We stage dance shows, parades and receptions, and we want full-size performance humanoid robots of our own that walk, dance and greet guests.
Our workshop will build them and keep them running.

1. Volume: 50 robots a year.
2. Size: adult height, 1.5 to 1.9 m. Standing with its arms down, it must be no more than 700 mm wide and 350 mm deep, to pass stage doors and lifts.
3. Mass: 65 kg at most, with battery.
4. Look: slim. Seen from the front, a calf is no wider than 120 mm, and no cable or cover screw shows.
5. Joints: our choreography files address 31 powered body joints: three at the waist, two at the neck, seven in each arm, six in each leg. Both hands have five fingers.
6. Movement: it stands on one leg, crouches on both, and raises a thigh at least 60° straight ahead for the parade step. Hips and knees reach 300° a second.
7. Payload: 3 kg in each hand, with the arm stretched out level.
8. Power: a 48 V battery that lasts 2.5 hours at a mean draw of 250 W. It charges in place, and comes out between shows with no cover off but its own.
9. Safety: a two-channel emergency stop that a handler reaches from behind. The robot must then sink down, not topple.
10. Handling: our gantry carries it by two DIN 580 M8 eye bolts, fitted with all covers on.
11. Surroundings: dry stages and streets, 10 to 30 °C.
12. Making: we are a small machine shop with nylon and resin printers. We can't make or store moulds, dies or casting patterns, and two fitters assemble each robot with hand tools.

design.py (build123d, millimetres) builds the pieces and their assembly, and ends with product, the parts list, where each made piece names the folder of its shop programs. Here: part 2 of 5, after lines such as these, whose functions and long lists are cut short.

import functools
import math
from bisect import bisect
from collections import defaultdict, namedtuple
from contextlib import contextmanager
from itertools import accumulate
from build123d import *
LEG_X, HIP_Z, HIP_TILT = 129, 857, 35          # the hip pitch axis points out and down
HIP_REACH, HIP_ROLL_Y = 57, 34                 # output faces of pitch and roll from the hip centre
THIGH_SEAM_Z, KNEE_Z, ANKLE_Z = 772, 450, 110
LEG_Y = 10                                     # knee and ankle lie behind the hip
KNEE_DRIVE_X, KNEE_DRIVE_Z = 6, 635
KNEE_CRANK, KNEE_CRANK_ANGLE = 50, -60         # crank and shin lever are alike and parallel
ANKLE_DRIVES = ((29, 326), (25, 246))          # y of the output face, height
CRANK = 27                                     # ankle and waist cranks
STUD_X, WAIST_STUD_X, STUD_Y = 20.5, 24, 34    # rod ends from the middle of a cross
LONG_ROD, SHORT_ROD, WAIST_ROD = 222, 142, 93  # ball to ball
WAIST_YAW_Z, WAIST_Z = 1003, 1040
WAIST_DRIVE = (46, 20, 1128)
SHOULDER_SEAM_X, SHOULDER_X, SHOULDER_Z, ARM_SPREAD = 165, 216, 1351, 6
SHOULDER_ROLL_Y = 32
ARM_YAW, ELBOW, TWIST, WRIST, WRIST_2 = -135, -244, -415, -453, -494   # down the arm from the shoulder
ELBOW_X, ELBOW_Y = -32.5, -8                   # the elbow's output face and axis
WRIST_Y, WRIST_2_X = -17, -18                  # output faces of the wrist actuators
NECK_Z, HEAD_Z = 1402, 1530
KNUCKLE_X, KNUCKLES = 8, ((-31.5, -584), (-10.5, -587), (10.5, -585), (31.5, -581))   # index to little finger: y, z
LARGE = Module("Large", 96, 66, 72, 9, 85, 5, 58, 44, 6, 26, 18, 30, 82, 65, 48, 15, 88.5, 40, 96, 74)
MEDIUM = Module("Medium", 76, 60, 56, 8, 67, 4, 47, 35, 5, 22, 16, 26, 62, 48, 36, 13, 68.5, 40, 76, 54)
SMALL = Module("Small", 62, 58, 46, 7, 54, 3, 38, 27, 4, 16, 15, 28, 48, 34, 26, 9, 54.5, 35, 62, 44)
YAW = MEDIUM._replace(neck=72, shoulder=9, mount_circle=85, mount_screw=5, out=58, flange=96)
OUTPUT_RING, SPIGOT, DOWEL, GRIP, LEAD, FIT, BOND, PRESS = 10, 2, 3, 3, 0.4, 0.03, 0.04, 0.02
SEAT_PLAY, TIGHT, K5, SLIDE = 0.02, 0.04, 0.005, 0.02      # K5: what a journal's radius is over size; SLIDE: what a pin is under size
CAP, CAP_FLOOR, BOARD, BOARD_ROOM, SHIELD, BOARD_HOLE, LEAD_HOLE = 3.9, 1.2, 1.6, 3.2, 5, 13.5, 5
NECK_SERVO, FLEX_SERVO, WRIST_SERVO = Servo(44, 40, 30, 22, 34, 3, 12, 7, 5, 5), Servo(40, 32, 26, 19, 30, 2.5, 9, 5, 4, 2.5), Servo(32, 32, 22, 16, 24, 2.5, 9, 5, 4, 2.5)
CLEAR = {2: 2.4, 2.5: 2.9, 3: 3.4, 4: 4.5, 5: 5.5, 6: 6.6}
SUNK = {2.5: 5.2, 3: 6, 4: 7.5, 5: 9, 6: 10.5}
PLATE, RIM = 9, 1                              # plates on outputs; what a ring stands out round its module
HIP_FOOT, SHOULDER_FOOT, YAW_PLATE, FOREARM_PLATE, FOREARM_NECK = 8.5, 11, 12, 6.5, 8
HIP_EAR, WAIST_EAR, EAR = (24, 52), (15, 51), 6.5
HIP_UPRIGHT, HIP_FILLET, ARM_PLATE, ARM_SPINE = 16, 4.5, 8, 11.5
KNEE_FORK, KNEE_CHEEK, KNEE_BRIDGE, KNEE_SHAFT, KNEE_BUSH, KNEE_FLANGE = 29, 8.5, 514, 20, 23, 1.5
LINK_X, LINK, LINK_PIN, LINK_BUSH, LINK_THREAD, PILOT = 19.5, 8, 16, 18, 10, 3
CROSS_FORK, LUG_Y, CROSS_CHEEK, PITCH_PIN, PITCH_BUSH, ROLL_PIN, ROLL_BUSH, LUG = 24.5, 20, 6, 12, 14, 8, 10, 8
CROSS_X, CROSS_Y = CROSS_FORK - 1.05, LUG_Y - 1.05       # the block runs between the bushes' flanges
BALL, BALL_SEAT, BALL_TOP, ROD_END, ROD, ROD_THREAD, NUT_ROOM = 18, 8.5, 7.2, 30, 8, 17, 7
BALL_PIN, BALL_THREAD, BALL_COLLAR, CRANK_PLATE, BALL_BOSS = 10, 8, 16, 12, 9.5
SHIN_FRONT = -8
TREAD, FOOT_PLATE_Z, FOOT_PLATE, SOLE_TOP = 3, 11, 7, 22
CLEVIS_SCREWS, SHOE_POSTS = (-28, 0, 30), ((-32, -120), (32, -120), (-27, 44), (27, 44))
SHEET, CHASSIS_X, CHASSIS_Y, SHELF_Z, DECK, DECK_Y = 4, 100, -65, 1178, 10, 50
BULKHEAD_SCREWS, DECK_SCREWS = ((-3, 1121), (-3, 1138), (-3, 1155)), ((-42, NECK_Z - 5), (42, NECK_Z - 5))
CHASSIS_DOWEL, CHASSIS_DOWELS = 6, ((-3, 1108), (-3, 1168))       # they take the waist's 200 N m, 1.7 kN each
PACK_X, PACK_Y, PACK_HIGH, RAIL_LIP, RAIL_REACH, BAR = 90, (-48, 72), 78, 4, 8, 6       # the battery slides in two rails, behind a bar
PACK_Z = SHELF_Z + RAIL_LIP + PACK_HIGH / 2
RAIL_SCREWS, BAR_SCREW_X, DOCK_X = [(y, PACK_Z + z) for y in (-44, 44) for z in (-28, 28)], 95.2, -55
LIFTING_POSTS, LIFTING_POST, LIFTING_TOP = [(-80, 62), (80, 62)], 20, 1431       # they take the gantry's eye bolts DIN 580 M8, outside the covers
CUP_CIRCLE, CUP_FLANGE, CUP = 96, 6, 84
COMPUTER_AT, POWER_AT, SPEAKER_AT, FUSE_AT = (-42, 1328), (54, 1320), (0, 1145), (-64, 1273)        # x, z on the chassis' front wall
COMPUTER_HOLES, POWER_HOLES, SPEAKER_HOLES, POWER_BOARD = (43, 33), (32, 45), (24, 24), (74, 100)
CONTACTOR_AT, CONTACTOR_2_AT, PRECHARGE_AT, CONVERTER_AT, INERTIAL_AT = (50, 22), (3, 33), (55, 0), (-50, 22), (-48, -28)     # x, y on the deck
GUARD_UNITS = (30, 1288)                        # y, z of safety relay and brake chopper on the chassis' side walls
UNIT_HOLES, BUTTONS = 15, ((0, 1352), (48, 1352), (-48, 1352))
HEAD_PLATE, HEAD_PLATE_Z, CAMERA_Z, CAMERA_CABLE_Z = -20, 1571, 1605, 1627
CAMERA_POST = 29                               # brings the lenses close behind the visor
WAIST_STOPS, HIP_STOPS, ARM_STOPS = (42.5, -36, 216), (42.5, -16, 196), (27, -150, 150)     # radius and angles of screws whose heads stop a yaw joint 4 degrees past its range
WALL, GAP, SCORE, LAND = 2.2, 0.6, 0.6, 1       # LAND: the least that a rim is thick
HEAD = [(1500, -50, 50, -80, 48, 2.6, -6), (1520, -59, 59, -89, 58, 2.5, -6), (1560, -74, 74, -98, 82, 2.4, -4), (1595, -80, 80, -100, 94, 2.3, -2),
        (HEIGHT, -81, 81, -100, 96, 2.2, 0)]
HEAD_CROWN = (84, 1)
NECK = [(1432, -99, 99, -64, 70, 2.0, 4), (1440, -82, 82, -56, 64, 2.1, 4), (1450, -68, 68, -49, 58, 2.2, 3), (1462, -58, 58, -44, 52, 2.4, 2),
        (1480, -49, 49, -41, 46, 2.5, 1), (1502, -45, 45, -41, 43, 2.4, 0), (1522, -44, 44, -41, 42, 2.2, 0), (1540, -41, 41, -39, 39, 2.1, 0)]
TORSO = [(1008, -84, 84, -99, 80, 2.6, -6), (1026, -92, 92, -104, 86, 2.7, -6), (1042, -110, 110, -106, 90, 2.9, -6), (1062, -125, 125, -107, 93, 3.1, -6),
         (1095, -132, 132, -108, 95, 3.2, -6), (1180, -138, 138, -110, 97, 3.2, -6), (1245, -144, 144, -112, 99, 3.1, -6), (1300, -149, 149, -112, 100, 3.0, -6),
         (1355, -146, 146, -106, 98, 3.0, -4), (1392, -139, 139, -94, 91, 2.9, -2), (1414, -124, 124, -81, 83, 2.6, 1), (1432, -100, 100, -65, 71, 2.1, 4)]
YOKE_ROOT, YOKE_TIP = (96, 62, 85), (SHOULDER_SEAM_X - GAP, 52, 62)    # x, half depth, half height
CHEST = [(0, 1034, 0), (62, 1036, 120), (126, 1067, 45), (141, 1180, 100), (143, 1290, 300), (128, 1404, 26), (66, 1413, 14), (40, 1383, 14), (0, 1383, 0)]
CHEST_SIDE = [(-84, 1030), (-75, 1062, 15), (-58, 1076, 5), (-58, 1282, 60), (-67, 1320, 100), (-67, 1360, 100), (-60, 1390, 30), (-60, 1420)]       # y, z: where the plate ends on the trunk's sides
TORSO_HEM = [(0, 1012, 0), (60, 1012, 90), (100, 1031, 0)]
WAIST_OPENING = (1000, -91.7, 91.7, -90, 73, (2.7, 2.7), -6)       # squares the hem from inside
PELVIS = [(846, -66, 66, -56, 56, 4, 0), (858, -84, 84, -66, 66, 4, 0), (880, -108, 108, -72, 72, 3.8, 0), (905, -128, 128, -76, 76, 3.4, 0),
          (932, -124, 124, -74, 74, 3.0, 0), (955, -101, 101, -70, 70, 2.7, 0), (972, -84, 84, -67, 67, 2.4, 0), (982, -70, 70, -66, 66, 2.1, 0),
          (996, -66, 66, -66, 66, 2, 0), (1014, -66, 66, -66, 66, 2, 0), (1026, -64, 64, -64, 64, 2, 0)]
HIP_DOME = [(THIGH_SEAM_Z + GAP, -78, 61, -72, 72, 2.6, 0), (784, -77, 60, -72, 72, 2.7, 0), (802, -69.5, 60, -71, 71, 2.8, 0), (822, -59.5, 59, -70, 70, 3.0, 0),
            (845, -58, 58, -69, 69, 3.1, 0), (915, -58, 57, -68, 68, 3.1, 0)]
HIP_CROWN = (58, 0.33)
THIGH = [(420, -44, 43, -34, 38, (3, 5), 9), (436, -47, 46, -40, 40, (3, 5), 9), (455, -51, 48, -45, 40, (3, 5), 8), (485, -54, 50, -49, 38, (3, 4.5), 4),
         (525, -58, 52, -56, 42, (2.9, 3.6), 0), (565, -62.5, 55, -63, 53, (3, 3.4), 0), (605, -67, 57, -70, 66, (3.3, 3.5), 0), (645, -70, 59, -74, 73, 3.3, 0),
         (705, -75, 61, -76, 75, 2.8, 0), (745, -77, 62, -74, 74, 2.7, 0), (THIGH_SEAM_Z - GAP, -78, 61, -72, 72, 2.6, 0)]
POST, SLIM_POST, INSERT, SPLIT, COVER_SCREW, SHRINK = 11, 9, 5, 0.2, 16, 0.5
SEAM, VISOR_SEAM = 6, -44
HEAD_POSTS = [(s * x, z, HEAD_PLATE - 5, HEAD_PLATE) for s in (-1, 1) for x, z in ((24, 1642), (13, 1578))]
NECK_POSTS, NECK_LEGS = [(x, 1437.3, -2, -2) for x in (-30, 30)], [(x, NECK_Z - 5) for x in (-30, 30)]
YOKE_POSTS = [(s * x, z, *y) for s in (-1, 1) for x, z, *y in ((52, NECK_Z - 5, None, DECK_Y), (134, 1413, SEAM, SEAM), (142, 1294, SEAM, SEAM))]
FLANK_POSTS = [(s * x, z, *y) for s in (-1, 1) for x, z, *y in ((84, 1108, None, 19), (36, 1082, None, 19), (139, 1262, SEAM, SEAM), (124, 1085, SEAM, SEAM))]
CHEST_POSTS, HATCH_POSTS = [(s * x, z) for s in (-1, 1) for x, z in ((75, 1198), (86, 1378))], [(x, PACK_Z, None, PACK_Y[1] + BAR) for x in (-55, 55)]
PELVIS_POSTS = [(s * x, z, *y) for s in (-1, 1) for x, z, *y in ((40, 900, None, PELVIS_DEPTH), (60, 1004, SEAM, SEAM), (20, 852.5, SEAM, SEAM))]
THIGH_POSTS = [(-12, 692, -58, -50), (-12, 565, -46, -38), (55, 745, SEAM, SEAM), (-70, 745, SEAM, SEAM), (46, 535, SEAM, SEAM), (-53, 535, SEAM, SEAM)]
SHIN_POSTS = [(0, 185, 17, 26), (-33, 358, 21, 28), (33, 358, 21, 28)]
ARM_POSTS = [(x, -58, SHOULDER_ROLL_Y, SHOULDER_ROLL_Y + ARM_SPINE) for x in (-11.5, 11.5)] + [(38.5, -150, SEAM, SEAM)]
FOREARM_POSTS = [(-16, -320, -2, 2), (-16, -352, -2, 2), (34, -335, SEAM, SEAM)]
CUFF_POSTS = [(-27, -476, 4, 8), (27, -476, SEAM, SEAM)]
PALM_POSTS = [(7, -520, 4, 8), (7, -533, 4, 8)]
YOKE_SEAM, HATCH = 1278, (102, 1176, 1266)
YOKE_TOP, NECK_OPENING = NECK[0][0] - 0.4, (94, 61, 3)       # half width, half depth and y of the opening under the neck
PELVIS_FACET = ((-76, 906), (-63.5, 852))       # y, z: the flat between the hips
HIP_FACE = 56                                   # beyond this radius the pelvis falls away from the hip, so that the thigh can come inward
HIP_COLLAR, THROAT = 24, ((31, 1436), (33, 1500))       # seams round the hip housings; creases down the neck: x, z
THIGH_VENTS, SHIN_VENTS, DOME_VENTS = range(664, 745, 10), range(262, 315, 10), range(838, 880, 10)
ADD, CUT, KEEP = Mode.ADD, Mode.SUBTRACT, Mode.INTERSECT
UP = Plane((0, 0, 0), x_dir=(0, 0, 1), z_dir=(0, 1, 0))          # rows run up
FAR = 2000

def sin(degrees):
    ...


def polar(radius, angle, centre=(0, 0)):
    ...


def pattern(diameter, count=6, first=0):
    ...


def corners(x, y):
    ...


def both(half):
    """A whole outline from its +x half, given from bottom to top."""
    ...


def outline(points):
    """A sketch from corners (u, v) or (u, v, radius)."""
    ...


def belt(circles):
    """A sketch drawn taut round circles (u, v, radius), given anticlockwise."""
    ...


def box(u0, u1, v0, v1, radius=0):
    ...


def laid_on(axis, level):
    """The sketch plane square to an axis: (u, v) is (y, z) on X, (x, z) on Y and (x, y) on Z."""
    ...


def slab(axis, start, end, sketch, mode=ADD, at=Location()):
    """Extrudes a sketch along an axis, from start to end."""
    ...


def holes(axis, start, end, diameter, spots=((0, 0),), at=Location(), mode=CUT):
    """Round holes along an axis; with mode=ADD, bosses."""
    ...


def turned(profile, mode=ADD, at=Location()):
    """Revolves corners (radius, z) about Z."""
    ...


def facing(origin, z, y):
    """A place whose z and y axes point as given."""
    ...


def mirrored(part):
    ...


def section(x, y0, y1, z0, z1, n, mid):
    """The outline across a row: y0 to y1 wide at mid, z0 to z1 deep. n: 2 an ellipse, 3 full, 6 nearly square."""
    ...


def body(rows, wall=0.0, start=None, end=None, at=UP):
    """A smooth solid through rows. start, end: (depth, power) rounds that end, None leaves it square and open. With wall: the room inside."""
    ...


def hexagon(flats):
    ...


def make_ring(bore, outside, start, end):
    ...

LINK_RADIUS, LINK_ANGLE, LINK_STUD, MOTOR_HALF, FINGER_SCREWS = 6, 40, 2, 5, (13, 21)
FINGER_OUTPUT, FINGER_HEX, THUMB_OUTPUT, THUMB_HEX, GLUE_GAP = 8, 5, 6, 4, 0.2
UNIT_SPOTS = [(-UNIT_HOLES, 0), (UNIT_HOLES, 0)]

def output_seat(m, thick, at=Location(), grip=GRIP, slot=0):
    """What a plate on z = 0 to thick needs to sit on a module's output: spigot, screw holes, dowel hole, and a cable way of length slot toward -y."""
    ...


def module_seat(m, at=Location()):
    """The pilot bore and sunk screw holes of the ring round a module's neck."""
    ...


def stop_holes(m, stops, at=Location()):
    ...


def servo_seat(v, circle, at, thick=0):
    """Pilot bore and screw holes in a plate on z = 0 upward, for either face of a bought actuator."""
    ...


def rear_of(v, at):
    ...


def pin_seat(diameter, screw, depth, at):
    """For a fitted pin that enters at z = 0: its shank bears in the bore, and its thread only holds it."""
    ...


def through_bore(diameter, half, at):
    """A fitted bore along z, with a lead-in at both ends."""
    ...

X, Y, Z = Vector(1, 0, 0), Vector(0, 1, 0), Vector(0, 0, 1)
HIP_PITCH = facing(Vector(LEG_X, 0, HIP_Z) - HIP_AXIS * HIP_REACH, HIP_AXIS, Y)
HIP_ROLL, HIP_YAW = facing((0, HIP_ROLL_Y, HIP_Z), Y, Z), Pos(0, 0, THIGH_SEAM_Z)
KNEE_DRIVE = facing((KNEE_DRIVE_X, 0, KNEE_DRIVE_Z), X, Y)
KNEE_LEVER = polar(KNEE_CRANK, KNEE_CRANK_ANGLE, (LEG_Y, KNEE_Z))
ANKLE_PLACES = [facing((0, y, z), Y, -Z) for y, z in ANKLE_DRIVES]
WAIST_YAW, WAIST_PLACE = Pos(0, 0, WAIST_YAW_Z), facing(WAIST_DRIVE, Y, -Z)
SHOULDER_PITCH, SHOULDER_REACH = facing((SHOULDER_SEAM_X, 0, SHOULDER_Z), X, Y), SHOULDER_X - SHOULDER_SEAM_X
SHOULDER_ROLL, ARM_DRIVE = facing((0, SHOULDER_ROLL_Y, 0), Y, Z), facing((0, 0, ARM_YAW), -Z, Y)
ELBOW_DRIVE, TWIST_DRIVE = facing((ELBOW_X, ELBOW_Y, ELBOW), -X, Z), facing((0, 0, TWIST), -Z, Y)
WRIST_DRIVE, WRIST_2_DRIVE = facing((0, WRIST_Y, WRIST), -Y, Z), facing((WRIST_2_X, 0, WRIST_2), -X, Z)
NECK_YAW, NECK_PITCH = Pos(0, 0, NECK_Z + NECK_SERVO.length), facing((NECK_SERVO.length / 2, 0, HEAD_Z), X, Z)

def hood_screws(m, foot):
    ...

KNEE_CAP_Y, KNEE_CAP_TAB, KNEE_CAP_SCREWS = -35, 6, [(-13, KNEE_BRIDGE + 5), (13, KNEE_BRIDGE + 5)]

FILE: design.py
@functools.cache
def make_left_thigh_frame():
    top, ring, wide, flange = THIGH_SEAM_Z - 1, THIGH_SEAM_Z - YAW.shoulder, KNEE_FORK + KNEE_CHEEK, 19
    web, bridge, boss = (KNEE_DRIVE_X - LARGE.shoulder, KNEE_DRIVE_X - 1), KNEE_BRIDGE + 10, 23
    side = [(-63, top), (-63, 725, 30), (-58, 700, 30), (-58, 610, 20), (-46, 582, 20), (-46, 550, 20), (KNEE_CAP_Y, bridge + 4, 11), (KNEE_CAP_Y, KNEE_BRIDGE), (LEG_Y - boss, KNEE_Z), (LEG_Y + boss, KNEE_Z),
            (1, bridge + 4, 20), (52, 612, 30), (52, 660, 30), (56, 690, 30), (61, 725, 30), (61, top)]
    pocket = [(70, 706), (-50, 706, 7), (-50, 611, 12), (-38, 583, 28), (-38, bridge + 22, 12), (-28, bridge, 7), (70, bridge)]
    with BuildPart() as frame:
        slab("X", -wide, wide, outline(side))
        holes("X", -wide, wide, 2 * boss, [(LEG_Y, KNEE_Z)], mode=ADD)
        slab("Y", -70, 70, outline(both([(wide, 400), (wide, bridge + 2), (flange, 556, 20), (flange, top)])), KEEP)
        slab("X", -wide, wide, outline([(-39, 690, 7), (39, 690, 7), (54.6, 740, 30), (54.6, ring, 6.5), (-54.6, ring, 6.5), (-54.6, 740, 30)]), CUT)       # room for the yaw module
        slab("X", web[1], wide, outline(pocket), CUT)
        slab("X", -wide, web[0], outline(pocket), CUT)
        slab("Y", -70, 70, box(-KNEE_FORK, KNEE_FORK, 400, KNEE_BRIDGE, 7), CUT)
        slab("Z", ring, top, belt([(flange, 61, 0), (-flange, 61, 0), (0, 0, YAW.flange / 2 + RIM), (-flange, -63, 0), (flange, -63, 0), (0, 0, YAW.flange / 2 + RIM)]))
        slab("X", *web, outline([(-30, 540, 7), (22, 580, 7), (-30, 580, 7)]), CUT)
        module_seat(YAW, HIP_YAW)
        stop_holes(YAW, HIP_STOPS, HIP_YAW)
        module_seat(LARGE, KNEE_DRIVE)
        through_bore(KNEE_BUSH, wide, Pos(0, LEG_Y, KNEE_Z) * Rot(0, 90, 0))
        for x, z, front, back in THIGH_POSTS[:2]:
            holes("Y", front, back, CLEAR[3], [(x, z)])
        holes("Y", KNEE_CAP_Y, KNEE_CAP_Y + 10, 3, KNEE_CAP_SCREWS)
    return frame.part


def make_right_thigh_frame():
    return mirrored(make_left_thigh_frame())


def make_knee_crank():
    thick = LINK_X - 0.5 - KNEE_DRIVE_X
    with BuildPart() as crank:
        slab("Z", 0, thick, belt([(0, 0, LARGE.out / 2 + 1), (0, -KNEE_CRANK, 13)]))
        output_seat(LARGE, thick)
        pin_seat(LINK_PIN, LINK_THREAD, thick, Pos(0, -KNEE_CRANK, thick) * Rot(0, 180, 0))
    return crank.part


KNEE_LINK = math.hypot(LEG_Y, KNEE_DRIVE_Z - KNEE_Z)


def make_knee_link():
    with BuildPart() as link:
        slab("Z", 0, LINK, outline(both([(13, -13, 13), (13, 7, 13), (7.5, 24, 30), (7.5, KNEE_LINK - 24, 30), (13, KNEE_LINK - 7, 13), (13, KNEE_LINK + 13, 13)])))
        for y in (0, KNEE_LINK):
            through_bore(LINK_BUSH, LINK / 2, Pos(0, y, LINK / 2))
    return link.part


PIN_SHOULDER, PIN_TIP = LINK + 0.6 + PILOT, LINK + 13.4


def link_pin_blank():
    """Its head bears on z = 0. The shank enters the lever's bore, which takes the link's 10 kN, and is drawn tight to its floor."""
    r, t = (LINK_PIN - SLIDE) / 2, LINK_THREAD / 2
    with BuildPart() as blank:
        turned([(0, 3.5), (11, 3.5), (11, 0), (r, 0), (r, -PIN_SHOULDER), (t - 1.1, -PIN_SHOULDER), (t - 1.1, -PIN_SHOULDER - 2), (t, -PIN_SHOULDER - 2), (t, 0.9 - PIN_TIP), (t - 0.9, -PIN_TIP), (0, -PIN_TIP)])
    return blank.part


def make_link_pin():
    with BuildPart() as pin:
        add(link_pin_blank())
        slab("Z", -PIN_TIP, 4, hexagon(19), KEEP)
    return pin.part


def make_knee_shaft():
    """Its head bears on z = 0; it runs to -z through both bushes and the shin's hub."""
    r, length = (KNEE_SHAFT - SLIDE) / 2, 2 * (KNEE_FORK + KNEE_CHEEK) + 0.4
    with BuildPart() as shaft:
        turned([(6, 2), (12.5, 2), (12.5, 0), (r, 0), (r, 0.6 - length), (r - 0.6, -length), (3, -length), (3, 12 - length), (6, 13.1 - length)])
    return shaft.part


def make_knee_washer():
    return make_ring(CLEAR[6], 25, 0, 2)


GUARD, GUARD_SCREWS = 4, [(-12, 157), (12, 157)]


def make_shin_frame():
    (upper, upper_z), (lower, lower_z) = ANKLE_DRIVES
    fork, wide, neck, step, hub = CROSS_FORK, CROSS_FORK + CROSS_CHEEK, LINK_X - 0.5, upper_z - 39, KNEE_FORK - KNEE_FLANGE - 0.1
    chin = KNEE_LEVER[1] - 13
    side = [(SHIN_FRONT, ANKLE_Z + 30), (LEG_Y - 17, ANKLE_Z), (LEG_Y + 16, ANKLE_Z), (LEG_Y + 16, 200), (lower - 1, 200), (lower - 1, step - 4), (upper - 1, step - 4), (upper - 1, 372, 10),
            (25, chin, 6.5), (KNEE_LEVER[0], chin), KNEE_LEVER, (24, KNEE_Z), (LEG_Y - 14, KNEE_Z), (SHIN_FRONT, 400)]
    with BuildPart() as frame:
        slab("X", -42, 42, outline(side))
        holes("X", -42, 42, 34, [(LEG_Y, ANKLE_Z)], mode=ADD)
        slab("Y", -20, 60, outline(both([(wide, 80), (wide, 165, 30), (42, 240, 30), (42, 368, 8), (neck, 382, 12), (neck, 480)])), KEEP)
        slab("X", -neck, neck, belt([(LEG_Y, KNEE_Z, 15), (*KNEE_LEVER, 13)]))
        holes("X", -hub, hub, 29, [(LEG_Y, KNEE_Z)], mode=ADD)
        slab("Y", -20, 60, box(-fork, fork, 60, ANKLE_Z + 38, 7), CUT)
        slab("Y", -20, lower - MEDIUM.shoulder, outline(both([(27, 168, 7), (38.6, 238, 27), (38.6, 364.5, 5.5)])), CUT)
        slab("Y", -20, upper - MEDIUM.shoulder, box(-38.6, 38.6, step, 364.5, 5.5), CUT)
        for at in ANKLE_PLACES:
            module_seat(MEDIUM, at)
        through_bore(PITCH_BUSH, wide, Pos(0, LEG_Y, ANKLE_Z) * Rot(0, 90, 0))
        through_bore(KNEE_SHAFT, hub, Pos(0, LEG_Y, KNEE_Z) * Rot(0, 90, 0))
        holes("Y", LEG_Y, LEG_Y + 15, 4, [(0, KNEE_Z)])       # set screw
        holes("Y", LEG_Y + 15, LEG_Y + 22, 6, [(0, KNEE_Z)])       # its spot face
        for s in (-1, 1):       # for the left leg and the right
            pin_seat(LINK_PIN, LINK_THREAD, neck, Pos(s * neck, *KNEE_LEVER) * Rot(0, -90 * s, 0))
        holes("X", -neck, neck, 15, [(8, 412)])
        for x, z, front, back in SHIN_POSTS:
            holes("Y", front, back, CLEAR[3], [(x, z)])
        holes("Y", SHIN_FRONT, SHIN_FRONT + 12, 3, GUARD_SCREWS)
    return frame.part


def make_crank():
    with BuildPart() as crank:
        slab("Z", 0, CRANK_PLATE, belt([(0, 0, MEDIUM.out / 2), (0, -CRANK, BALL_BOSS)]))
        output_seat(MEDIUM, CRANK_PLATE)
        pin_seat(BALL_PIN, BALL_THREAD, CRANK_PLATE, Pos(0, -CRANK, CRANK_PLATE) * Rot(0, 180, 0))
    return crank.part


BALL_SHANK, BALL_TIP = BALL_TOP + BALL_SEAT + PILOT - 0.6, BALL_TOP + BALL_SEAT + CRANK_PLATE - 0.2


def ball_pin_blank():
    """Its head bears on z = 0. The fitted shank takes the rod's 3.7 kN; 12 kN of preload keep the ball's collar shut up to 35 N m."""
    r, t = (BALL_PIN - SLIDE) / 2, BALL_THREAD / 2
    with BuildPart() as blank:
        turned([(0, 3), (7, 3), (7, 0), (r, 0), (r, -BALL_SHANK), (t - 0.9, -BALL_SHANK), (t - 0.9, -BALL_SHANK - 2), (t, -BALL_SHANK - 2), (t, 0.8 - BALL_TIP), (t - 0.8, -BALL_TIP), (0, -BALL_TIP)])
    return blank.part


def make_ball_pin():
    with BuildPart() as pin:
        add(ball_pin_blank())
        slab("Z", -BALL_TIP, 3, hexagon(12), KEEP)
    return pin.part


def ball_seats(half):
    """For the two rod ends behind a cross."""
    for s in (-1, 1):
        pin_seat(BALL_PIN, BALL_THREAD, half, Pos(s * half, STUD_Y, 0) * Rot(0, -90 * s, 0))


def push_rod(length):
    """Between two rod ends; z = 0 is the middle of the lower ball."""
    low, high = ROD_END + NUT_ROOM, length - ROD_END - NUT_ROOM
    end = [(0, -ROD_THREAD), (2.3, -ROD_THREAD), (3, 0.7 - ROD_THREAD), (3, -2), (2.3, -2), (2.3, 0), (ROD / 2, 0)]
    with BuildPart() as rod:
        turned([(r, low + z) for r, z in end] + [(r, high - z) for r, z in end[::-1]])
    return rod.part


def make_long_rod():
    return push_rod(LONG_ROD)


def make_short_rod():
    return push_rod(SHORT_ROD)


def make_waist_rod():
    return push_rod(WAIST_ROD)


ROLL_SEAT = ROLL_PIN - 0.05       # the roll pin is pressed into the block and runs free in its bushes


def make_cross_block():
    with BuildPart() as block:
        slab("Z", -9, 9, outline(both([(8, -CROSS_Y), (8, -9, 4.5), (CROSS_X, -9), (CROSS_X, 9), (8, 9, 4.5), (8, CROSS_Y)])))
        through_bore(PITCH_PIN, CROSS_X, Rot(0, 90, 0))
        through_bore(ROLL_SEAT, CROSS_Y, Rot(90, 0, 0))
    return block.part


CROSS_WIDTH = 2 * (CROSS_FORK + CROSS_CHEEK)      # over both cheeks


def pitch_pin_blank():
    """Its head bears on z = 0; the groove takes an E-clip DIN 6799 9."""
    r, clip = (PITCH_PIN - SLIDE) / 2, -CROSS_WIDTH - 0.1
    with BuildPart() as blank:
        turned([(0, 2), (7.5, 2), (7.5, 0), (r, 0), (r, clip), (4.5, clip), (4.5, clip - 1.15), (r, clip - 1.15), (r, clip - 2.1), (r - 0.5, clip - 2.6), (0, clip - 2.6)])
        holes("Y", -7, 7, ROLL_PIN + 0.2, [(0, -CROSS_WIDTH / 2)])
    return blank.part


def make_pitch_pin():
    """Two flats on its head line the cross hole up for the roll pin."""
    with BuildPart() as pin:
        add(pitch_pin_blank())
        slab("Z", -FAR, 2, box(-6.5, 6.5, -8, 8), KEEP)
    return pin.part


def make_roll_pin():
    """Ground to f7 for its bushes; its head, on z = 0, is the press's stop."""
    r, length = (ROLL_PIN - SLIDE) / 2, 2 * (LUG_Y + LUG)
    with BuildPart() as pin:
        turned([(0, 1.5), (5.5, 1.5), (5.5, 0), (r, 0), (r, 0.8 - length), (r - 0.8, -length), (0, -length)])
    return pin.part


def roll_lugs():
    """Bush seats of a clevis round a cross at the origin."""
    holes("Y", -LUG_Y - LUG, LUG_Y + LUG + 0.6, ROLL_BUSH)


def make_ankle_clevis():
    half, lug, heel, bottom = STUD_X - BALL_SEAT, LUG_Y, STUD_Y + BALL_BOSS, FOOT_PLATE_Z + FOOT_PLATE - 1 - ANKLE_Z
    with BuildPart() as clevis:
        slab("X", -half, half, outline([(-lug - LUG, 8, 2), (-lug - LUG, -10, 8), (-22, -21, 12), (-12, -29, 8), (-14, -62, 30), (-38, bottom + 16, 4), (-38, bottom), (40, bottom),
                                        (40, bottom + 16, 4), (20, -62, 30), (20, -32, 20), (heel, -12, 10), (heel, BALL_BOSS, 8), (lug + 4, BALL_BOSS, 2), (lug, 8), (lug, -16.5, 4.5), (-lug, -16.5, 4.5), (-lug, 8)]))
        slab("X", -half, half, belt([(3, -36, 7), (3, -64, 9)]), CUT)
        for s in (-1, 1):       # room for the rod ends' shanks, toes up and foot rolled
            slab("X", s * (half - 2.5), s * half, outline([(lug - 1, 7), (STUD_Y - 4, 7, 4.5), (STUD_Y, 14), (lug - 1, 14)]), CUT)
        roll_lugs()
        ball_seats(half)
        holes("Z", bottom, bottom + 15, 6, [(0, y) for y in CLEVIS_SCREWS])
    return clevis.part


def make_waist_yoke():
    """On the waist's yaw output, with the cross at the origin."""
    half, wide, lug, heel, bottom = STUD_X - BALL_SEAT, WAIST_STUD_X - BALL_SEAT, LUG_Y, STUD_Y + BALL_BOSS, WAIST_YAW_Z - WAIST_Z
    with BuildPart() as yoke:
        slab("Z", bottom, bottom + PLATE, belt([(wide - 2, heel - 2, 2), (2 - wide, heel - 2, 2), (0, 0, YAW.out / 2 + 2)]))
        slab("Z", bottom + PLATE, 8, box(-half, half, -lug - LUG, -lug))
        slab("Z", bottom + PLATE, BALL_BOSS, outline(both([(wide, lug), (wide, heel, 2)])))
        output_seat(YAW, PLATE, Pos(0, 0, bottom))
        roll_lugs()
        ball_seats(wide)
    return yoke.part


def foot_outline(grow=0):
    return belt([(0, 38, 34 + grow), (-16, -130, 24 + grow), (16, -130, 24 + grow)])


def make_foot_plate():
    top, half = FOOT_PLATE_Z + FOOT_PLATE, STUD_X - BALL_SEAT + 0.05
    with BuildPart() as plate:
        slab("Z", FOOT_PLATE_Z, top, foot_outline())
        slab("Z", top - 1, top, box(-half, half, LEG_Y - 46, 80, 6), CUT)       # locates the clevis
        for s in (-1, 1):
            slab("Z", FOOT_PLATE_Z, top, belt([(s * 19, -60, 7), (s * 17, -102, 8)]), CUT)
        holes("Z", FOOT_PLATE_Z, top, CLEAR[6], [(0, LEG_Y + y) for y in CLEVIS_SCREWS])
        holes("Z", FOOT_PLATE_Z, top, CLEAR[3], SHOE_POSTS)
    return plate.part


def make_bulkhead():
    back, fork, wide = WAIST_DRIVE[1] - 1, CROSS_FORK, CROSS_FORK + CROSS_CHEEK
    with BuildPart() as bulkhead:
        slab("X", -CHASSIS_X, CHASSIS_X, belt([(0, WAIST_Z, 17), (back, 1070, 0), (back, SHELF_Z, 0), (-17, SHELF_Z, 0)]))
        slab("Y", -20, 20, outline(both([(wide, 1000), (wide, 1068, 7), (CHASSIS_X, 1098, 4), (CHASSIS_X, SHELF_Z)])), KEEP)
        slab("Y", -20, 20, box(-fork, fork, 1000, WAIST_Z + 33, 7), CUT)
        slab("Y", -20, WAIST_DRIVE[1] - MEDIUM.shoulder, outline(both([(64, 1089, 20), (CHASSIS_X - 10, 1102, 7), (CHASSIS_X - 10, SHELF_Z - 6, 7)])), CUT)
        for s in (-1, 1):
            module_seat(MEDIUM, Pos((s - 1) * WAIST_DRIVE[0], 0, 0) * WAIST_PLACE)
            holes("X", s * (CHASSIS_X - 10), s * CHASSIS_X, 5, BULKHEAD_SCREWS)
            holes("X", s * (CHASSIS_X - 10), s * CHASSIS_X, CHASSIS_DOWEL, CHASSIS_DOWELS)
        through_bore(PITCH_BUSH, wide, Pos(0, 0, WAIST_Z) * Rot(0, 90, 0))
        holes("Y", back - 12, back, 3, [p[:2] for p in FLANK_POSTS if p[2] is None])
    return bulkhead.part


def around(centre, half):
    return [(centre[0] + x, centre[1] + z) for x, z in corners(*half)]


def make_chassis():
    """One sheet: a front wall that carries the electronics, and two side walls that carry the shoulders."""
    inside, outside, front, low, high = CHASSIS_X, CHASSIS_X + SHEET, CHASSIS_Y - SHEET, 1100, 1386
    with BuildPart() as chassis:
        slab("Z", low, NECK_Z + 2, outline([(-outside, 60), (-outside, front, 2 * SHEET), (outside, front, 2 * SHEET), (outside, 60), (inside, 60), (inside, CHASSIS_Y, SHEET),
                                            (-inside, CHASSIS_Y, SHEET), (-inside, 60)]))
        slab("X", -outside, outside, outline([(-80, low), (20, low, 5), (20, 1150, 10), (55, SHELF_Z, 10), (55, NECK_Z + 2, 8), (-52, NECK_Z + 2, 5), (-52, high, 8), (-80, high)]), KEEP)
        holes("X", -outside, outside, 66, [(0, SHOULDER_Z)])
        slab("X", -outside, outside, box(-33, 33, PACK_Z - 26, PACK_Z + 26, 10), CUT)
        slab("X", -outside, outside, box(-45, -5, 1272, 1302, 10), CUT)
        holes("X", -outside, outside, CLEAR[5], BULKHEAD_SCREWS + DECK_SCREWS)
        holes("X", -outside, outside, CHASSIS_DOWEL + SLIDE, CHASSIS_DOWELS)       # reamed after bending, together with the bulkhead
        holes("X", -outside, outside, CLEAR[4], RAIL_SCREWS)
        holes("X", -outside, outside, CLEAR[3], [(GUARD_UNITS[0] + y, GUARD_UNITS[1]) for y, _ in UNIT_SPOTS])
        holes("X", -outside, outside, 6.4, [(y, SHOULDER_Z + z) for y, z in pattern(CUP_CIRCLE, 4, 45)])       # clinch nuts M5
        slab("Y", front, CHASSIS_Y, box(-26, 64, 1186, 1258, 10), CUT)
        holes("Y", front, CHASSIS_Y, CLEAR[3], around(COMPUTER_AT, COMPUTER_HOLES) + around(SPEAKER_AT, SPEAKER_HOLES) + CHEST_POSTS
              + [(x + u, z) for x, z in (FUSE_AT, (DOCK_X, PACK_Z)) for u, _ in UNIT_SPOTS])
        holes("Y", front, CHASSIS_Y, 4.2, around(POWER_AT, POWER_HOLES))       # standoffs M3
    return chassis.part


def make_battery_rail():
    """On the left wall, with the pack's middle at z = 0; turned over, it is the right one."""
    half, web = PACK_HIGH / 2, PACK_X + 0.3
    with BuildPart() as rail:
        slab("X", PACK_X - RAIL_REACH, CHASSIS_X, box(PACK_Y[0] - 6, PACK_Y[1], -half - RAIL_LIP, half + RAIL_LIP))
        slab("X", 0, web, box(PACK_Y[0], 100, -half - 0.1, half + 0.1, 6.5), CUT)
        slab("X", 0, CHASSIS_X, box(-35, 35, -31, 31, 10), CUT)
        holes("X", web, CHASSIS_X, 4, [(y, z - PACK_Z) for y, z in RAIL_SCREWS])
        holes("Y", PACK_Y[1] - 13, PACK_Y[1], 4, [(BAR_SCREW_X, 0)])
    return rail.part


def make_battery_bar():
    """Shuts the pack in and carries the hatch, so that a blow on the back goes into the rails."""
    with BuildPart() as bar:
        slab("Z", 0, BAR, box(-CHASSIS_X, CHASSIS_X, -12, 12, 5))
        holes("Z", 0, BAR, CLEAR[4], [(-BAR_SCREW_X, 0), (BAR_SCREW_X, 0)])
        holes("Z", 0, BAR, 3, [(p[0], 0) for p in HATCH_POSTS])
    return bar.part


def lifting_post_blank():
    """Its shoulder bears on the deck, at z = 0; the eye bolt goes into its top."""
    r, top = LIFTING_POST / 2, LIFTING_TOP - NECK_Z
    with BuildPart() as blank:
        turned([(0, top - 19), (3.4, top - 18), (4, top - 18), (4, top), (r, top), (r, 0), (3.9, 0), (3.9, -2), (5, -2), (5, -DECK - 1), (4.1, -DECK - 1.9), (0, -DECK - 1.9)])
    return blank.part


def make_lifting_post():
    top = LIFTING_TOP - NECK_Z
    with BuildPart() as pillar:
        add(lifting_post_blank())
        for s in (-1, 1):       # spanner flats
            slab("Z", top - 6, top, box(s * 9, s * 20, -20, 20), CUT)
    return pillar.part


def make_top_deck():
    low = NECK_Z - DECK
    with BuildPart() as deck:
        x, y = LIFTING_POSTS[1]
        slab("Z", low, NECK_Z, outline(both([(CHASSIS_X, -DECK_Y), (CHASSIS_X, DECK_Y), (x + 11, y + 11, 10), (x - 11, y + 11, 10), (x - 11, DECK_Y, 6.5)])))
        slab("Z", low, NECK_Z, box(30, 80, -38, -12, 7), CUT)
        servo_seat(NECK_SERVO, NECK_SERVO.rear_circle, rear_of(NECK_SERVO, NECK_YAW), DECK)
        holes("Z", low, NECK_Z, 10, LIFTING_POSTS)
        holes("Z", low, NECK_Z, CLEAR[3], [(x + u, y) for x, y in (CONTACTOR_AT, CONTACTOR_2_AT, PRECHARGE_AT, CONVERTER_AT, INERTIAL_AT) for u, _ in UNIT_SPOTS])
        for s in (-1, 1):
            holes("X", s * (CHASSIS_X - 13), s * CHASSIS_X, 5, DECK_SCREWS)
        holes("Y", DECK_Y - 12, DECK_Y, 3, [p[:2] for p in YOKE_POSTS if p[2] is None] + NECK_LEGS)
    return deck.part


CUP_DEPTH = SHOULDER_SEAM_X - CHASSIS_X - SHEET


def make_shoulder_mount():
    m, flange = MEDIUM, CUP_FLANGE - CUP_DEPTH
    with BuildPart() as cup:
        turned([(20, -1), (CUP / 2 - 0.5, -1), (CUP / 2, -1.5), (CUP / 2, flange), (CUP_CIRCLE / 2 + 5.5, flange), (CUP_CIRCLE / 2 + 5.5, -CUP_DEPTH),
                (m.d / 2 + 1.2, -CUP_DEPTH), (m.d / 2 + 0.6, 0.6 - CUP_DEPTH), (m.d / 2 + 0.6, -m.shoulder), (20, -m.shoulder)])
        module_seat(m)
        holes("Z", -CUP_DEPTH, flange, CLEAR[5], pattern(CUP_CIRCLE, 4, 45))
    return cup.part


def make_upper_arm_frame():
    """A plate with a spine on its back; two ribs beside the yaw module take the bending into the ring."""
    near, far, half, spine, low = SHOULDER_ROLL_Y, SHOULDER_ROLL_Y + ARM_PLATE, 28, 17.5, ARM_YAW + 1
    with BuildPart() as frame:
        slab("Y", near, far - 2, belt([(0, 0, 24), (-half, -72, 0), (-half, low, 0), (half, low, 0), (half, -72, 0)]))
        slab("Y", near, far, belt([(0, 0, 24), (-24, low, 0), (24, low, 0)]))
        slab("Y", far, near + ARM_SPINE, belt([(0, 0, 24), (-spine, -50, 0), (-spine, low, 0), (spine, low, 0), (spine, -50, 0)]))
        holes("Z", low, low + 6, SMALL.d + 2 * RIM - 0.2, mode=ADD)
        slab("Z", low, low + 6, box(-half, half, 0, near))
        for s in (-1, 1):
            slab("Y", near - 6, near, outline([(s * 17, low + 5), (s * half, low + 5), (s * half, -80, 2), (s * 24, -80, 2), (s * 24, low + 6, 6.5), (s * 17, low + 6)]))
        output_seat(MEDIUM, ARM_SPINE, SHOULDER_ROLL, slot=34)
        module_seat(SMALL, ARM_DRIVE)
        for turn in (0, 180):       # for the left arm and the right
            stop_holes(SMALL, ARM_STOPS, ARM_DRIVE * Rot(0, 0, turn))
        slab("Y", near, near + ARM_SPINE, box(-4.5, 4.5, -66, -29, 4.5), CUT)      # cable window
        holes("Y", near, near + ARM_SPINE, CLEAR[3], [p[:2] for p in ARM_POSTS[:2]])
    return frame.part


BLOCK_SCREWS = [(-8, ELBOW + 44), (8, ELBOW + 44)]       # y, z


@functools.cache
def make_left_elbow_bracket():
    """The leg keeps its full thickness down to a saddle over the module, which leads the bending into the ring."""
    out, face, jog = ELBOW_X + 1, ELBOW_X + SMALL.shoulder, ELBOW + 33
    with BuildPart() as bracket:
        slab("Y", -20, 19, outline([(-27, ARM_YAW), (-27, jog + 22, 6.5), (out, jog + 17), (out, jog - 14), (-19, jog - 14), (-19, ARM_YAW)]))
        slab("X", out, -19, outline([(-19, ARM_YAW), (-19, jog + 45), (-14, jog + 24), (-14, jog, 3.2), (-20, jog - 2), (-20, jog - 14), (14, jog - 14), (14, jog + 24),
                                     (19, jog + 45), (19, ARM_YAW)]), KEEP)
        slab("X", out, -19, belt([(ELBOW_Y, ELBOW, SMALL.d / 2 + RIM), (14, jog, 0), (-14, jog, 0)]))
        holes("X", face, -19, SMALL.d + 1, [(ELBOW_Y, ELBOW)])
        slab("X", face, -19, outline([(-50, jog), (-50, ELBOW - 40), (50, ELBOW - 40), (50, jog - 14), (-20, jog - 14), (-20, jog)]), CUT)
        slab("Z", ARM_YAW - 6, ARM_YAW, belt([(0, 0, 19), (-27, 19, 0), (-27, -19, 0)]))
        output_seat(SMALL, 6, ARM_DRIVE, grip=6)
        module_seat(SMALL, ELBOW_DRIVE)
        holes("X", out, -19, 3, BLOCK_SCREWS)
    return bracket.part


def make_right_elbow_bracket():
    return mirrored(make_left_elbow_bracket())

@functools.cache
def make_left_forearm_frame():
    """The plate grows thicker below the elbow's axis, where the cable window cuts it."""
    out, top, shelf, knee = ELBOW_X - FOREARM_NECK, ELBOW_X - FOREARM_PLATE, TWIST + NECK_SERVO.length, ELBOW - 39
    with BuildPart() as frame:
        slab("Y", -30, 20, outline([(top, ELBOW + 25), (top, ELBOW - 8), (out, ELBOW - 20), (out, knee - 4), (-30, knee - 24, 6.5), (-30, shelf), (20, shelf), (20, shelf + 5),
                                    (-23, shelf + 5, 6.5), (-23, knee - 16), (ELBOW_X, knee, 6.5), (ELBOW_X, ELBOW + 25)]))
        slab("X", out, 20, outline([(ELBOW_Y - 19, ELBOW + 19, 19), (ELBOW_Y - 19, ELBOW - 8, 19), (-12, knee + 6, 12), (-12, knee - 16, 20), (-18, knee - 36, 20), (-18, shelf), (18, shelf),
                                    (18, knee, 20), (ELBOW_Y + 19, ELBOW - 8, 20), (ELBOW_Y + 19, ELBOW + 19, 19)]), KEEP)
        slab("X", out, top, outline([(-30, knee + 22), (-30, knee - 12), (-10, knee - 12), (-10, knee + 4, 12)]), CUT)       # clears the shell's crook
        slab("Y", -2, 2, outline([(-24, shelf + 2), (-8, shelf + 2), (-8, knee - 25), (-12, knee - 19), (-24, knee - 19)]))       # rib
        output_seat(SMALL, FOREARM_NECK, ELBOW_DRIVE, slot=25)
        servo_seat(NECK_SERVO, NECK_SERVO.rear_circle, rear_of(NECK_SERVO, TWIST_DRIVE))
        slab("X", out, ELBOW_X, belt([(ELBOW_Y, ELBOW - 24, 3.2), (ELBOW_Y + 6, knee + 4, 3.2)]), CUT)       # cable window
        holes("Y", -2, 2, CLEAR[3], [p[:2] for p in FOREARM_POSTS[:2]])
    return frame.part


def make_right_forearm_frame():
    return mirrored(make_left_forearm_frame())


WRIST_DISC, WRIST_BUSH, HOOD_GRIP, HOOD_SCREWS = 54, TWIST - 11.5, 6, [(x, TWIST - 9.3) for x in (-10.5, 10.5)]


def make_wrist_bracket():
    v, near, half = FLEX_SERVO, WRIST_Y + FLEX_SERVO.length, FLEX_SERVO.d / 2 - 1
    with BuildPart() as bracket:
        holes("Z", TWIST - 5, TWIST, WRIST_DISC, mode=ADD)
        slab("Y", near, near + v.plate, belt([(0, WRIST, half), (half, TWIST - 5, 0), (-half, TWIST - 5, 0)]))
        servo_seat(NECK_SERVO, NECK_SERVO.out_circle, TWIST_DRIVE)
        servo_seat(v, v.rear_circle, rear_of(v, WRIST_DRIVE))
        holes("Y", near, near + v.plate, 9, [(0, WRIST_BUSH)])       # cable
        holes("Y", near, near + v.plate, 3, HOOD_SCREWS)
    return bracket.part


@functools.cache
def make_left_wrist_link():
    v, (x, z, front, back) = WRIST_SERVO, CUFF_POSTS[0]
    side, face, top = WRIST_2_X - v.plate, WRIST_Y - v.plate, WRIST - 19
    with BuildPart() as link:
        slab("Y", face, WRIST_Y, belt([(0, WRIST, 13.5), (side, top, 0), (side, top - 15, 0), (WRIST_2_X, top - 15, 0)]))
        slab("X", side, WRIST_2_X, belt([(face, top, 0), (face, top - 15, 0), (0, WRIST_2, 12), (10, top, 0)]))
        slab("Y", front, back, box(x - 3, side, z - 4, z + 4))       # tab for the cuff
        servo_seat(FLEX_SERVO, FLEX_SERVO.out_circle, WRIST_DRIVE)
        servo_seat(v, v.out_circle, WRIST_2_DRIVE)
        holes("Y", front, back, CLEAR[3], [(x, z)])
    return link.part


def make_right_wrist_link():
    return mirrored(make_left_wrist_link())


PALM_X = WRIST_2_X + WRIST_SERVO.length


@functools.cache
def make_left_palm_frame():
    v, edge = WRIST_SERVO, [(min(max(y + side, -36.5), 36.5), z + 10.4) for y, z in KNUCKLES for side in (-10.5, 10.5)]
    with BuildPart() as frame:
        holes("X", PALM_X, PALM_X + v.plate, 31, [(0, WRIST_2)], mode=ADD)
        slab("X", PALM_X, PALM_X + v.plate, outline([(13, WRIST_2), (-13, WRIST_2), (-13, -507, 12), (-36.5, -551, 6), *edge, (36.5, -551, 6), (13, -507, 12)]))
        slab("Y", *PALM_POSTS[0][2:], box(2, PALM_X, -538, -515))       # tab for the shells
        servo_seat(v, v.rear_circle, rear_of(v, WRIST_2_DRIVE))
        holes("X", PALM_X, PALM_X + v.plate, CLEAR[2], [(y, z + up) for y, z in KNUCKLES for up in FINGER_SCREWS])
        slab("X", PALM_X, PALM_X + v.plate, box(-14, 14, -544, -539, 2.5), CUT)       # motor leads
        slab("X", PALM_X, PALM_X + v.plate, box(-2, 2, WRIST_2 - 19, WRIST_2, 2), CUT)       # cable
        holes("Y", *PALM_POSTS[0][2:], CLEAR[3], [p[:2] for p in PALM_POSTS])
    return frame.part


def make_right_palm_frame():
    return mirrored(make_left_palm_frame())


def make_neck_bracket():
    v, low, side = NECK_SERVO, NECK_Z + NECK_SERVO.length, -NECK_SERVO.length / 2
    with BuildPart() as bracket:
        slab("Z", low, low + v.plate, belt([(0, 0, 16), (side - v.plate, 16, 0), (side - v.plate, -16, 0)]))
        slab("X", side - v.plate, side, belt([(0, HEAD_Z, 22), (-16, low + v.plate, 0), (16, low + v.plate, 0)]))
        servo_seat(v, v.out_circle, NECK_YAW)
        servo_seat(v, v.rear_circle, rear_of(v, NECK_PITCH))
        slab("X", side - v.plate, side, box(-7, 7, low + 18, HEAD_Z - 28, 7), CUT)       # cable window
    return bracket.part


def make_head_frame():
    v, side, front = NECK_SERVO, NECK_SERVO.length / 2, HEAD_PLATE - 5
    with BuildPart() as frame:
        slab("X", side, side + v.plate, belt([(0, HEAD_Z, 16), (0, CAMERA_Z + 22, 0), (front, CAMERA_Z + 22, 0), (front, HEAD_PLATE_Z, 0)]))
        slab("Y", front, HEAD_PLATE, outline([(side + v.plate, HEAD_PLATE_Z), (side + v.plate, CAMERA_Z + 25, 6.5), (31, CAMERA_Z + 33), (31, 1649, 6), (-31, 1649, 6), (-31, HEAD_PLATE_Z, 10)]))
        servo_seat(v, v.out_circle, NECK_PITCH)
        holes("Y", front, HEAD_PLATE, CLEAR[3], [p[:2] for p in HEAD_POSTS] + [(x, CAMERA_Z) for x, _ in UNIT_SPOTS])
        holes("Y", front, HEAD_PLATE, v.pilot, [(0, CAMERA_CABLE_Z)])
    return frame.part


def make_camera_stand():
    with BuildPart() as stand:
        slab("Z", 0, CAMERA_POST, box(-UNIT_HOLES - 6, UNIT_HOLES + 6, -9, 9, 4))
        slab("Z", 0, CAMERA_POST, box(-UNIT_HOLES + 5, UNIT_HOLES - 5, -6, 6, 3), CUT)
        holes("Z", 0, CAMERA_POST, CLEAR[3] + SHRINK, UNIT_SPOTS)
    return stand.part


def cable_bush_of(d, length):
    """Lines a hole of d; its collar bears on z = 0."""
    r = (d - GLUE_GAP) / 2
    with BuildPart() as bush:
        turned([(r - 0.8, 1, 0.7), (r + 1, 1), (r + 1, 0), (r, 0), (r, -length), (r - 0.8, -length)])
    return bush.part


def make_cable_bush_9():
    return cable_bush_of(WRIST_SERVO.pilot, WRIST_SERVO.plate - 1.7)


def make_cable_bush_11():
    return cable_bush_of(11, 7.5)


def make_cable_bush_12():
    return cable_bush_of(NECK_SERVO.pilot, NECK_SERVO.plate - 1.7)


def make_cable_bush_16():
    return cable_bush_of(16, PLATE + SPIGOT)


def make_power_board():
    with BuildPart() as board:
        slab("Z", 0, BOARD, box(-POWER_BOARD[0] / 2, POWER_BOARD[0] / 2, -POWER_BOARD[1] / 2, POWER_BOARD[1] / 2))
        holes("Z", 0, BOARD, 3.2, corners(*POWER_HOLES))
    return board.part


# ================================================================ shells
EVERYWHERE = box(-FAR, FAR, -FAR, FAR)
SEAT_Y = COVER_SCREW - INSERT       # from a front post's end to the head of its screw


def post_screw(post):
    """Its length: longer where it passes a thick frame."""
    return COVER_SCREW if post[2] is None else next(length for length in (COVER_SCREW, 20, 25) if length >= post[3] - post[2] + INSERT + 2)


def head_seat(post):
    return post[3] + 8 if post[2] is None else post[2] + post_screw(post) - INSERT


def insert_seat(post):
    x, z, front, back = post
    return facing((x, front, z), Y, Z)


def insert_hole(at, play=0):
    """For an insert M3 whose face lies on z = 0: heat-set, or with play, bonded."""
    r = 2 + play / 2
    turned([(0, 0), (r, 0), (r, -INSERT), (1.7, -INSERT), (1.7, -INSERT - 3), (0, -INSERT - 3)], CUT, at)


def post(skin, start, way, diameter=POST):
    add(Solid.make_cylinder(diameter / 2, 300, Plane(start, z_dir=way)) & skin)


def open_well(skin, x, z, radius, seat):
    """A screw's well that grazes the skin is opened to the outside from where its wall is half as thick as the shell, so that it ends in a square step."""
    def exit_of(u, v):
        return max(skin.find_intersection_points(Axis((u, 0, v), Y)), key=lambda hit: hit[0].Y)
    normal = exit_of(x, z)[1]
    out = math.degrees(math.atan2(normal.Z, normal.X))
    if normal.Y < sin(40):
        start = exit_of(*polar(radius, out, (x, z)))[0].Y
        slab("Y", start if start > seat + LAND else seat, 200, belt([(x, z, radius), (*polar(2 * WALL, out, (x, z)), radius)]), CUT)


def half(shell, skin, side, posts, seam=SEAM, diameter=POST, lugs=(), play=0):
    """The front (-1) or back (1) half of a shell. Screws go in from behind, through the frame or through lugs on the seam, into inserts in the front half."""
    shank, head = ((d + SHRINK * (diameter == POST)) / 2 for d in (CLEAR[3], SUNK[3]))
    with BuildPart() as cover:
        add(shell)
        slab("Y", seam + side * SPLIT, side * 300, EVERYWHERE, KEEP)
        for p in posts:
            x, z, front, back = p
            if front == back == seam or p in lugs:
                start = back + side * SPLIT * (front == back)
                lug = laid_on("Y", start) * belt([(x, z, diameter / 2), (x + math.copysign(18, x), z, diameter / 2)])
                add(Solid.extrude(lug, Y * (front + side * SEAT_Y - start)) & skin)
                holes("Y", back, back + side, 6.5, [(x, z)], mode=ADD)       # the lugs meet here before the seam shuts
            elif side > 0 or front is not None:
                post(skin, (x, back if side > 0 else front, z), Y * side, diameter)
            if side > 0:
                turned([(0, back), (shank, back), (shank, head_seat(p)), (head, head_seat(p)), (head, 200), (0, 200)], CUT, facing((x, 0, z), Y, Z))
                open_well(skin, x, z, head, head_seat(p))
            elif front is not None:
                insert_hole(insert_seat(p), play)
    return cover.part


def groove(core, line, start, end):
    """Scores a line, drawn as seen from the front, into all that lies outside core."""
    add(Solid.extrude(laid_on("Y", start) * line, Y * (end - start)) - core, mode=CUT)


def vents(left, right, levels, start):
    """Slots in a shell's back, behind its motors."""
    for z in levels:
        slab("Y", start, 120, box(left, right, z - 1.8, z + 1.8, 1.8), CUT)


def hollow(rows, **ends):
    add(body(rows, **ends))
    add(body(rows, WALL, **ends), mode=CUT)


@functools.cache
def head_shell():
    with BuildPart() as shell:
        hollow(HEAD, end=HEAD_CROWN)
        slab("X", -100, 100, outline([(-120, 1490), (120, 1490), (120, 1562), (50, 1546, 60), (0, 1507, 40), (-70, 1503), (-120, 1503)]), CUT)       # jaw and nape
    return shell.part, body(HEAD, WALL / 2, end=HEAD_CROWN)


def make_visor():
    return half(*head_shell(), -1, HEAD_POSTS, VISOR_SEAM, play=0.1)


def make_head_shell():
    return half(*head_shell(), 1, HEAD_POSTS, VISOR_SEAM)


@functools.cache
def neck_shell():
    with BuildPart() as shell:
        add(body(NECK))
        extrude(Face(UP * section(NECK[0][0] + GAP / 2, *NECK[0][1:5], (2, 2), NECK[0][6])), GAP / 2 + LAND, dir=Z)       # the flare ends in a foot
        add(body(NECK, WALL), mode=CUT)
        slab("Z", NECK[0][0] - 1, NECK[0][0] + GAP, EVERYWHERE, CUT)
        slab("X", -50, 50, outline([(-50, 1526), (-10, 1541), (-50, 1541)]), CUT)       # room for the head to nod
        for s in (-1, 1):
            groove(body(NECK, SCORE), outline([(s * x + u, z) for u, way in ((0.4, 1), (-0.4, -1)) for x, z in THROAT[::way]]), -70, -10)
    return shell.part, body(NECK, WALL / 2)


def make_neck_front():
    return half(*neck_shell(), -1, NECK_POSTS, 0, SLIM_POST)


def make_neck_back():
    with BuildPart() as cover:
        add(half(*neck_shell(), 1, NECK_POSTS, 0, SLIM_POST))
        for x, z in NECK_LEGS:       # legs down to the deck
            slab("Y", DECK_Y, DECK_Y + 4, box(x - 7, x + 7, z - 5, NECK_POSTS[0][1] - 3, 2))
            add(Solid.make_box(14, 4, 40, Plane((x - 7, DECK_Y, NECK[0][0]))) & neck_shell()[1])
        holes("Y", DECK_Y, DECK_Y + 4, CLEAR[3], NECK_LEGS)
        holes("Y", DECK_Y, DECK_Y + 4, 6, [p[:2] for p in NECK_POSTS])
    return cover.part


def torso_body(wall):
    """The trunk, with a cone to each shoulder."""
    rings = [Wire([Edge.make_ellipse(high - wall, deep - wall, Plane((x - wall * (x > 100), 0, SHOULDER_Z), x_dir=Z, z_dir=X))]) for x, deep, high in (YOKE_ROOT, YOKE_TIP)]
    cone = Solid.make_loft(rings, ruled=True)
    return body(TORSO, wall).fuse(cone, cone.mirror(Plane.YZ))


def chest_room(grow):
    """The chest plate's outlines from the front and from the side, so that its rim meets the skin squarely."""
    front, side = outline(both([row for row in CHEST if row[0]])), outline(CHEST_SIDE + [(-200, CHEST_SIDE[-1][1]), (-200, CHEST_SIDE[0][1])])
    with BuildPart() as room:
        for axis, edge, mode in (("Y", front, ADD), ("X", side, KEEP)):
            slab(axis, -180, 180, Face(edge.outer_wire().offset_2d(grow)) if grow else edge, mode)
    return room.part


def hatch_outline(grow):
    return box(-HATCH[0] - grow, HATCH[0] + grow, HATCH[1] - grow, HATCH[2] + grow, 10 + grow)


@functools.cache
def torso_shell():
    with BuildPart() as shell:
        add(torso_body(0))
        add(torso_body(WALL).split(Plane.XY.offset(YOKE_TOP - LAND), Keep.BOTTOM), mode=CUT)       # leaves a ledge under the neck
        slab("Z", YOKE_TOP - 2 * LAND, YOKE_TOP + LAND, Face(Wire([Edge.make_ellipse(*NECK_OPENING[:2], Plane((0, NECK_OPENING[2], 0)))])), CUT)
        slab("Y", -200, 200, outline(both(TORSO_HEM + [(200, TORSO_HEM[-1][1]), (200, YOKE_TOP)])), KEEP)
        holes("X", -200, 200, CUP + 1.5, [(0, SHOULDER_Z)])
        extrude(Face(UP * section(*WAIST_OPENING)), 35, dir=Z, mode=CUT)
        add(chest_room(GAP), mode=CUT)
        slab("Y", 0, 200, hatch_outline(GAP), CUT)
    return shell.part, torso_body(WALL / 2)


def torso_part(side, upper):
    shell, skin = torso_shell()
    with BuildPart() as part:
        add(shell)
        slab("Z", YOKE_SEAM + (SPLIT if upper else -SPLIT), FAR if upper else 0, EVERYWHERE, KEEP)
    return half(part.part, skin, side, YOKE_POSTS if upper else FLANK_POSTS)


BUTTON_FACE, BUTTON_PAD = 100, 7


def make_yoke_front():
    return torso_part(-1, True)


def make_yoke_back():
    with BuildPart() as cover:
        add(torso_part(1, True))
        holes("Y", BUTTON_FACE - BUTTON_PAD, BUTTON_FACE, 26, BUTTONS, mode=ADD)
        holes("Y", 80, 110, 16.3, BUTTONS)
        holes("Z", NECK_Z + 1, LIFTING_TOP + 10, LIFTING_POST + 1, LIFTING_POSTS)
        for z in range(1292, 1325, 8):      # vents
            slab("Y", 80, 110, box(-55, 55, z - 1.6, z + 1.6, 1.6), CUT)
    return cover.part


def make_flank():
    return torso_part(-1, False)


def make_back_cover():
    return torso_part(1, False)


def make_chest_plate():
    with BuildPart() as plate:
        hollow(TORSO)
        add(chest_room(0), mode=KEEP)
        for x, z in CHEST_POSTS:
            post(body(TORSO, WALL / 2), (x, CHASSIS_Y - SHEET, z), -Y)
            insert_hole(facing((x, CHASSIS_Y - SHEET, z), Y, Z))
    return plate.part


def make_battery_hatch():
    with BuildPart() as hatch:
        hollow(TORSO)
        slab("Y", 0, 200, hatch_outline(0), KEEP)
    return half(hatch.part, body(TORSO, WALL / 2), 1, HATCH_POSTS)


@functools.cache
def pelvis_shell():
    ends = (HIP_PITCH, Pos(-HIP_PITCH.position.X, 0, HIP_PITCH.position.Z) * Rot(0, -90 - HIP_TILT, 0))

    def pelvis(wall):
        with BuildPart() as solid:
            add(body(PELVIS, wall))
            slab("Z", 0, PELVIS[0][0] + 1.5 + wall, EVERYWHERE, CUT)
            (y0, z0), (y1, z1) = PELVIS_FACET
            slab("X", -100, 100, outline([(2 * y0 - y1 + wall, 2 * z0 - z1), (2 * y1 - y0 + wall, 2 * z1 - z0), (-120, 2 * z1 - z0), (-120, 2 * z0 - z1)]), CUT)
            for at in ends:
                turned([(0, -GAP - wall), (HIP_FACE, -GAP - wall), (HIP_FACE + 90, -30 - GAP - wall), (HIP_FACE + 90, 100), (0, 100)], CUT, at)
        return solid.part
    x, y = HIP_EAR
    with BuildPart() as shell:
        add(pelvis(0))
        add(pelvis(WALL), mode=CUT)
        for at in ends:
            slab("Z", -LARGE.shoulder, 1, belt([(x, y, EAR + 0.6), (-x, y, EAR + 0.6), (0, 0, 49.6), (-x, -y, EAR + 0.6), (x, -y, EAR + 0.6), (0, 0, 49.6)]), CUT, at)
        collar = Solid.make_box(130, 200, 0.8, Plane(HIP_PITCH * Pos(-90, -100, -HIP_COLLAR)))
        for seam in (collar, collar.mirror(Plane.YZ)):
            add(seam - pelvis(SCORE), mode=CUT)
    return shell.part, pelvis(WALL / 2)


def make_pelvis_front():
    return half(*pelvis_shell(), -1, PELVIS_POSTS)


def make_pelvis_back():
    return half(*pelvis_shell(), 1, PELVIS_POSTS)


def hood(m, reach, out, foot, shape):
    """The black cap round a roll module, in its bracket's coordinates. shape(wall, crown) is its outline."""
    front, back, near = out - m.length - 3, out - 0.5, out - m.shoulder

    def solid(wall):
        levels = ((front + wall, 0), (front + 10, 0.7), ((front + back) / 2, 1), (back - 10, 0.7), (back + wall / 10, 0))
        return Solid.make_loft([laid_on("Y", y) * shape(wall, crown).outer_wire() for y, crown in levels])
    with BuildPart() as cap:
        add(solid(0))
        add(solid(2), mode=CUT)
        slab("Z", -10, 0.2, EVERYWHERE, CUT)
        slab("Y", front - 1, front + 2.5, belt([(0, reach, m.d / 2 - 5), (0, 14, 9)]), CUT)       # socket and cable, under the white cheek
        for x, z in hood_screws(m, foot):
            holes("Y", front + 1, near, 8, [(x, z)], mode=ADD)
            insert_hole(facing((x, near, z), Y, Z))
    return cap.part


@functools.cache
def make_left_hip_cap():
    return hood(LARGE, HIP_REACH, HIP_ROLL_Y, HIP_FOOT, lambda wall, crown: belt(
        [(-56 - 5 * crown + wall, -3 - wall, 0), (52 + crown - wall, -3 - wall, 0), (0, HIP_REACH, 52 + crown - wall), (-15 - 4 * crown, 26, 42 + crown - wall)]))


def make_right_hip_cap():
    return mirrored(make_left_hip_cap())


@functools.cache
def make_left_shoulder_cap():
    return hood(MEDIUM, SHOULDER_REACH, SHOULDER_ROLL_Y, SHOULDER_FOOT, lambda wall, crown: belt(
        [(-53 - 10 * crown + wall, -3 - wall, 0), (42 + crown - wall, -3 - wall, 0), (0, SHOULDER_REACH, 42 + crown - wall), (-9 - 8 * crown, 43, 42 + 2 * crown - wall)]))


def make_right_shoulder_cap():
    return mirrored(make_left_shoulder_cap())


@functools.cache
def dome_shell():
    with BuildPart() as shell:
        hollow(HIP_DOME, end=HIP_CROWN)
        slab("Y", -HIP_ROLL_Y - 2, HIP_ROLL_Y + 0.5, outline([(-90, 800), (-60, 812, 10), (0, 820), (90, 832), (90, 930), (-90, 930)]), CUT)       # forks over the hip cap
        vents(-22, 22, DOME_VENTS, 52)
    return shell.part, body(HIP_DOME, WALL / 2, end=HIP_CROWN)


@functools.cache
def thigh_shell():
    with BuildPart() as shell:
        hollow(THIGH)
        slab("X", -100, 100, belt([(LEG_Y - 2, KNEE_Z, 28.5), (100, 560, 0), (100, 800, 0), (-100, 800, 0), (-100, 500, 0), (-42, 446, 6)]), KEEP)       # cheeks
        slab("Y", -100, 0, outline(both([(38, 400), (36, 440), (31, 485, 6)])), CUT)       # window for the shin and knee cap
        slab("Y", 0, 100, outline([(-33, 400), (34, 400), (34, 652, 8), (15, 652, 8), (15, 530, 8), (-33, 530, 10)]), CUT)       # hollow of the knee, and the link's slot
        slab("Y", 25, 45, outline([(-42, 436), (-33, 446), (-30, 446), (-30, 436)]), CUT)       # squares the inner cheek's tip
        vents(-48, -20, THIGH_VENTS, 40)
        vents(0, 28, THIGH_VENTS, 40)
    return shell.part, body(THIGH, WALL / 2)
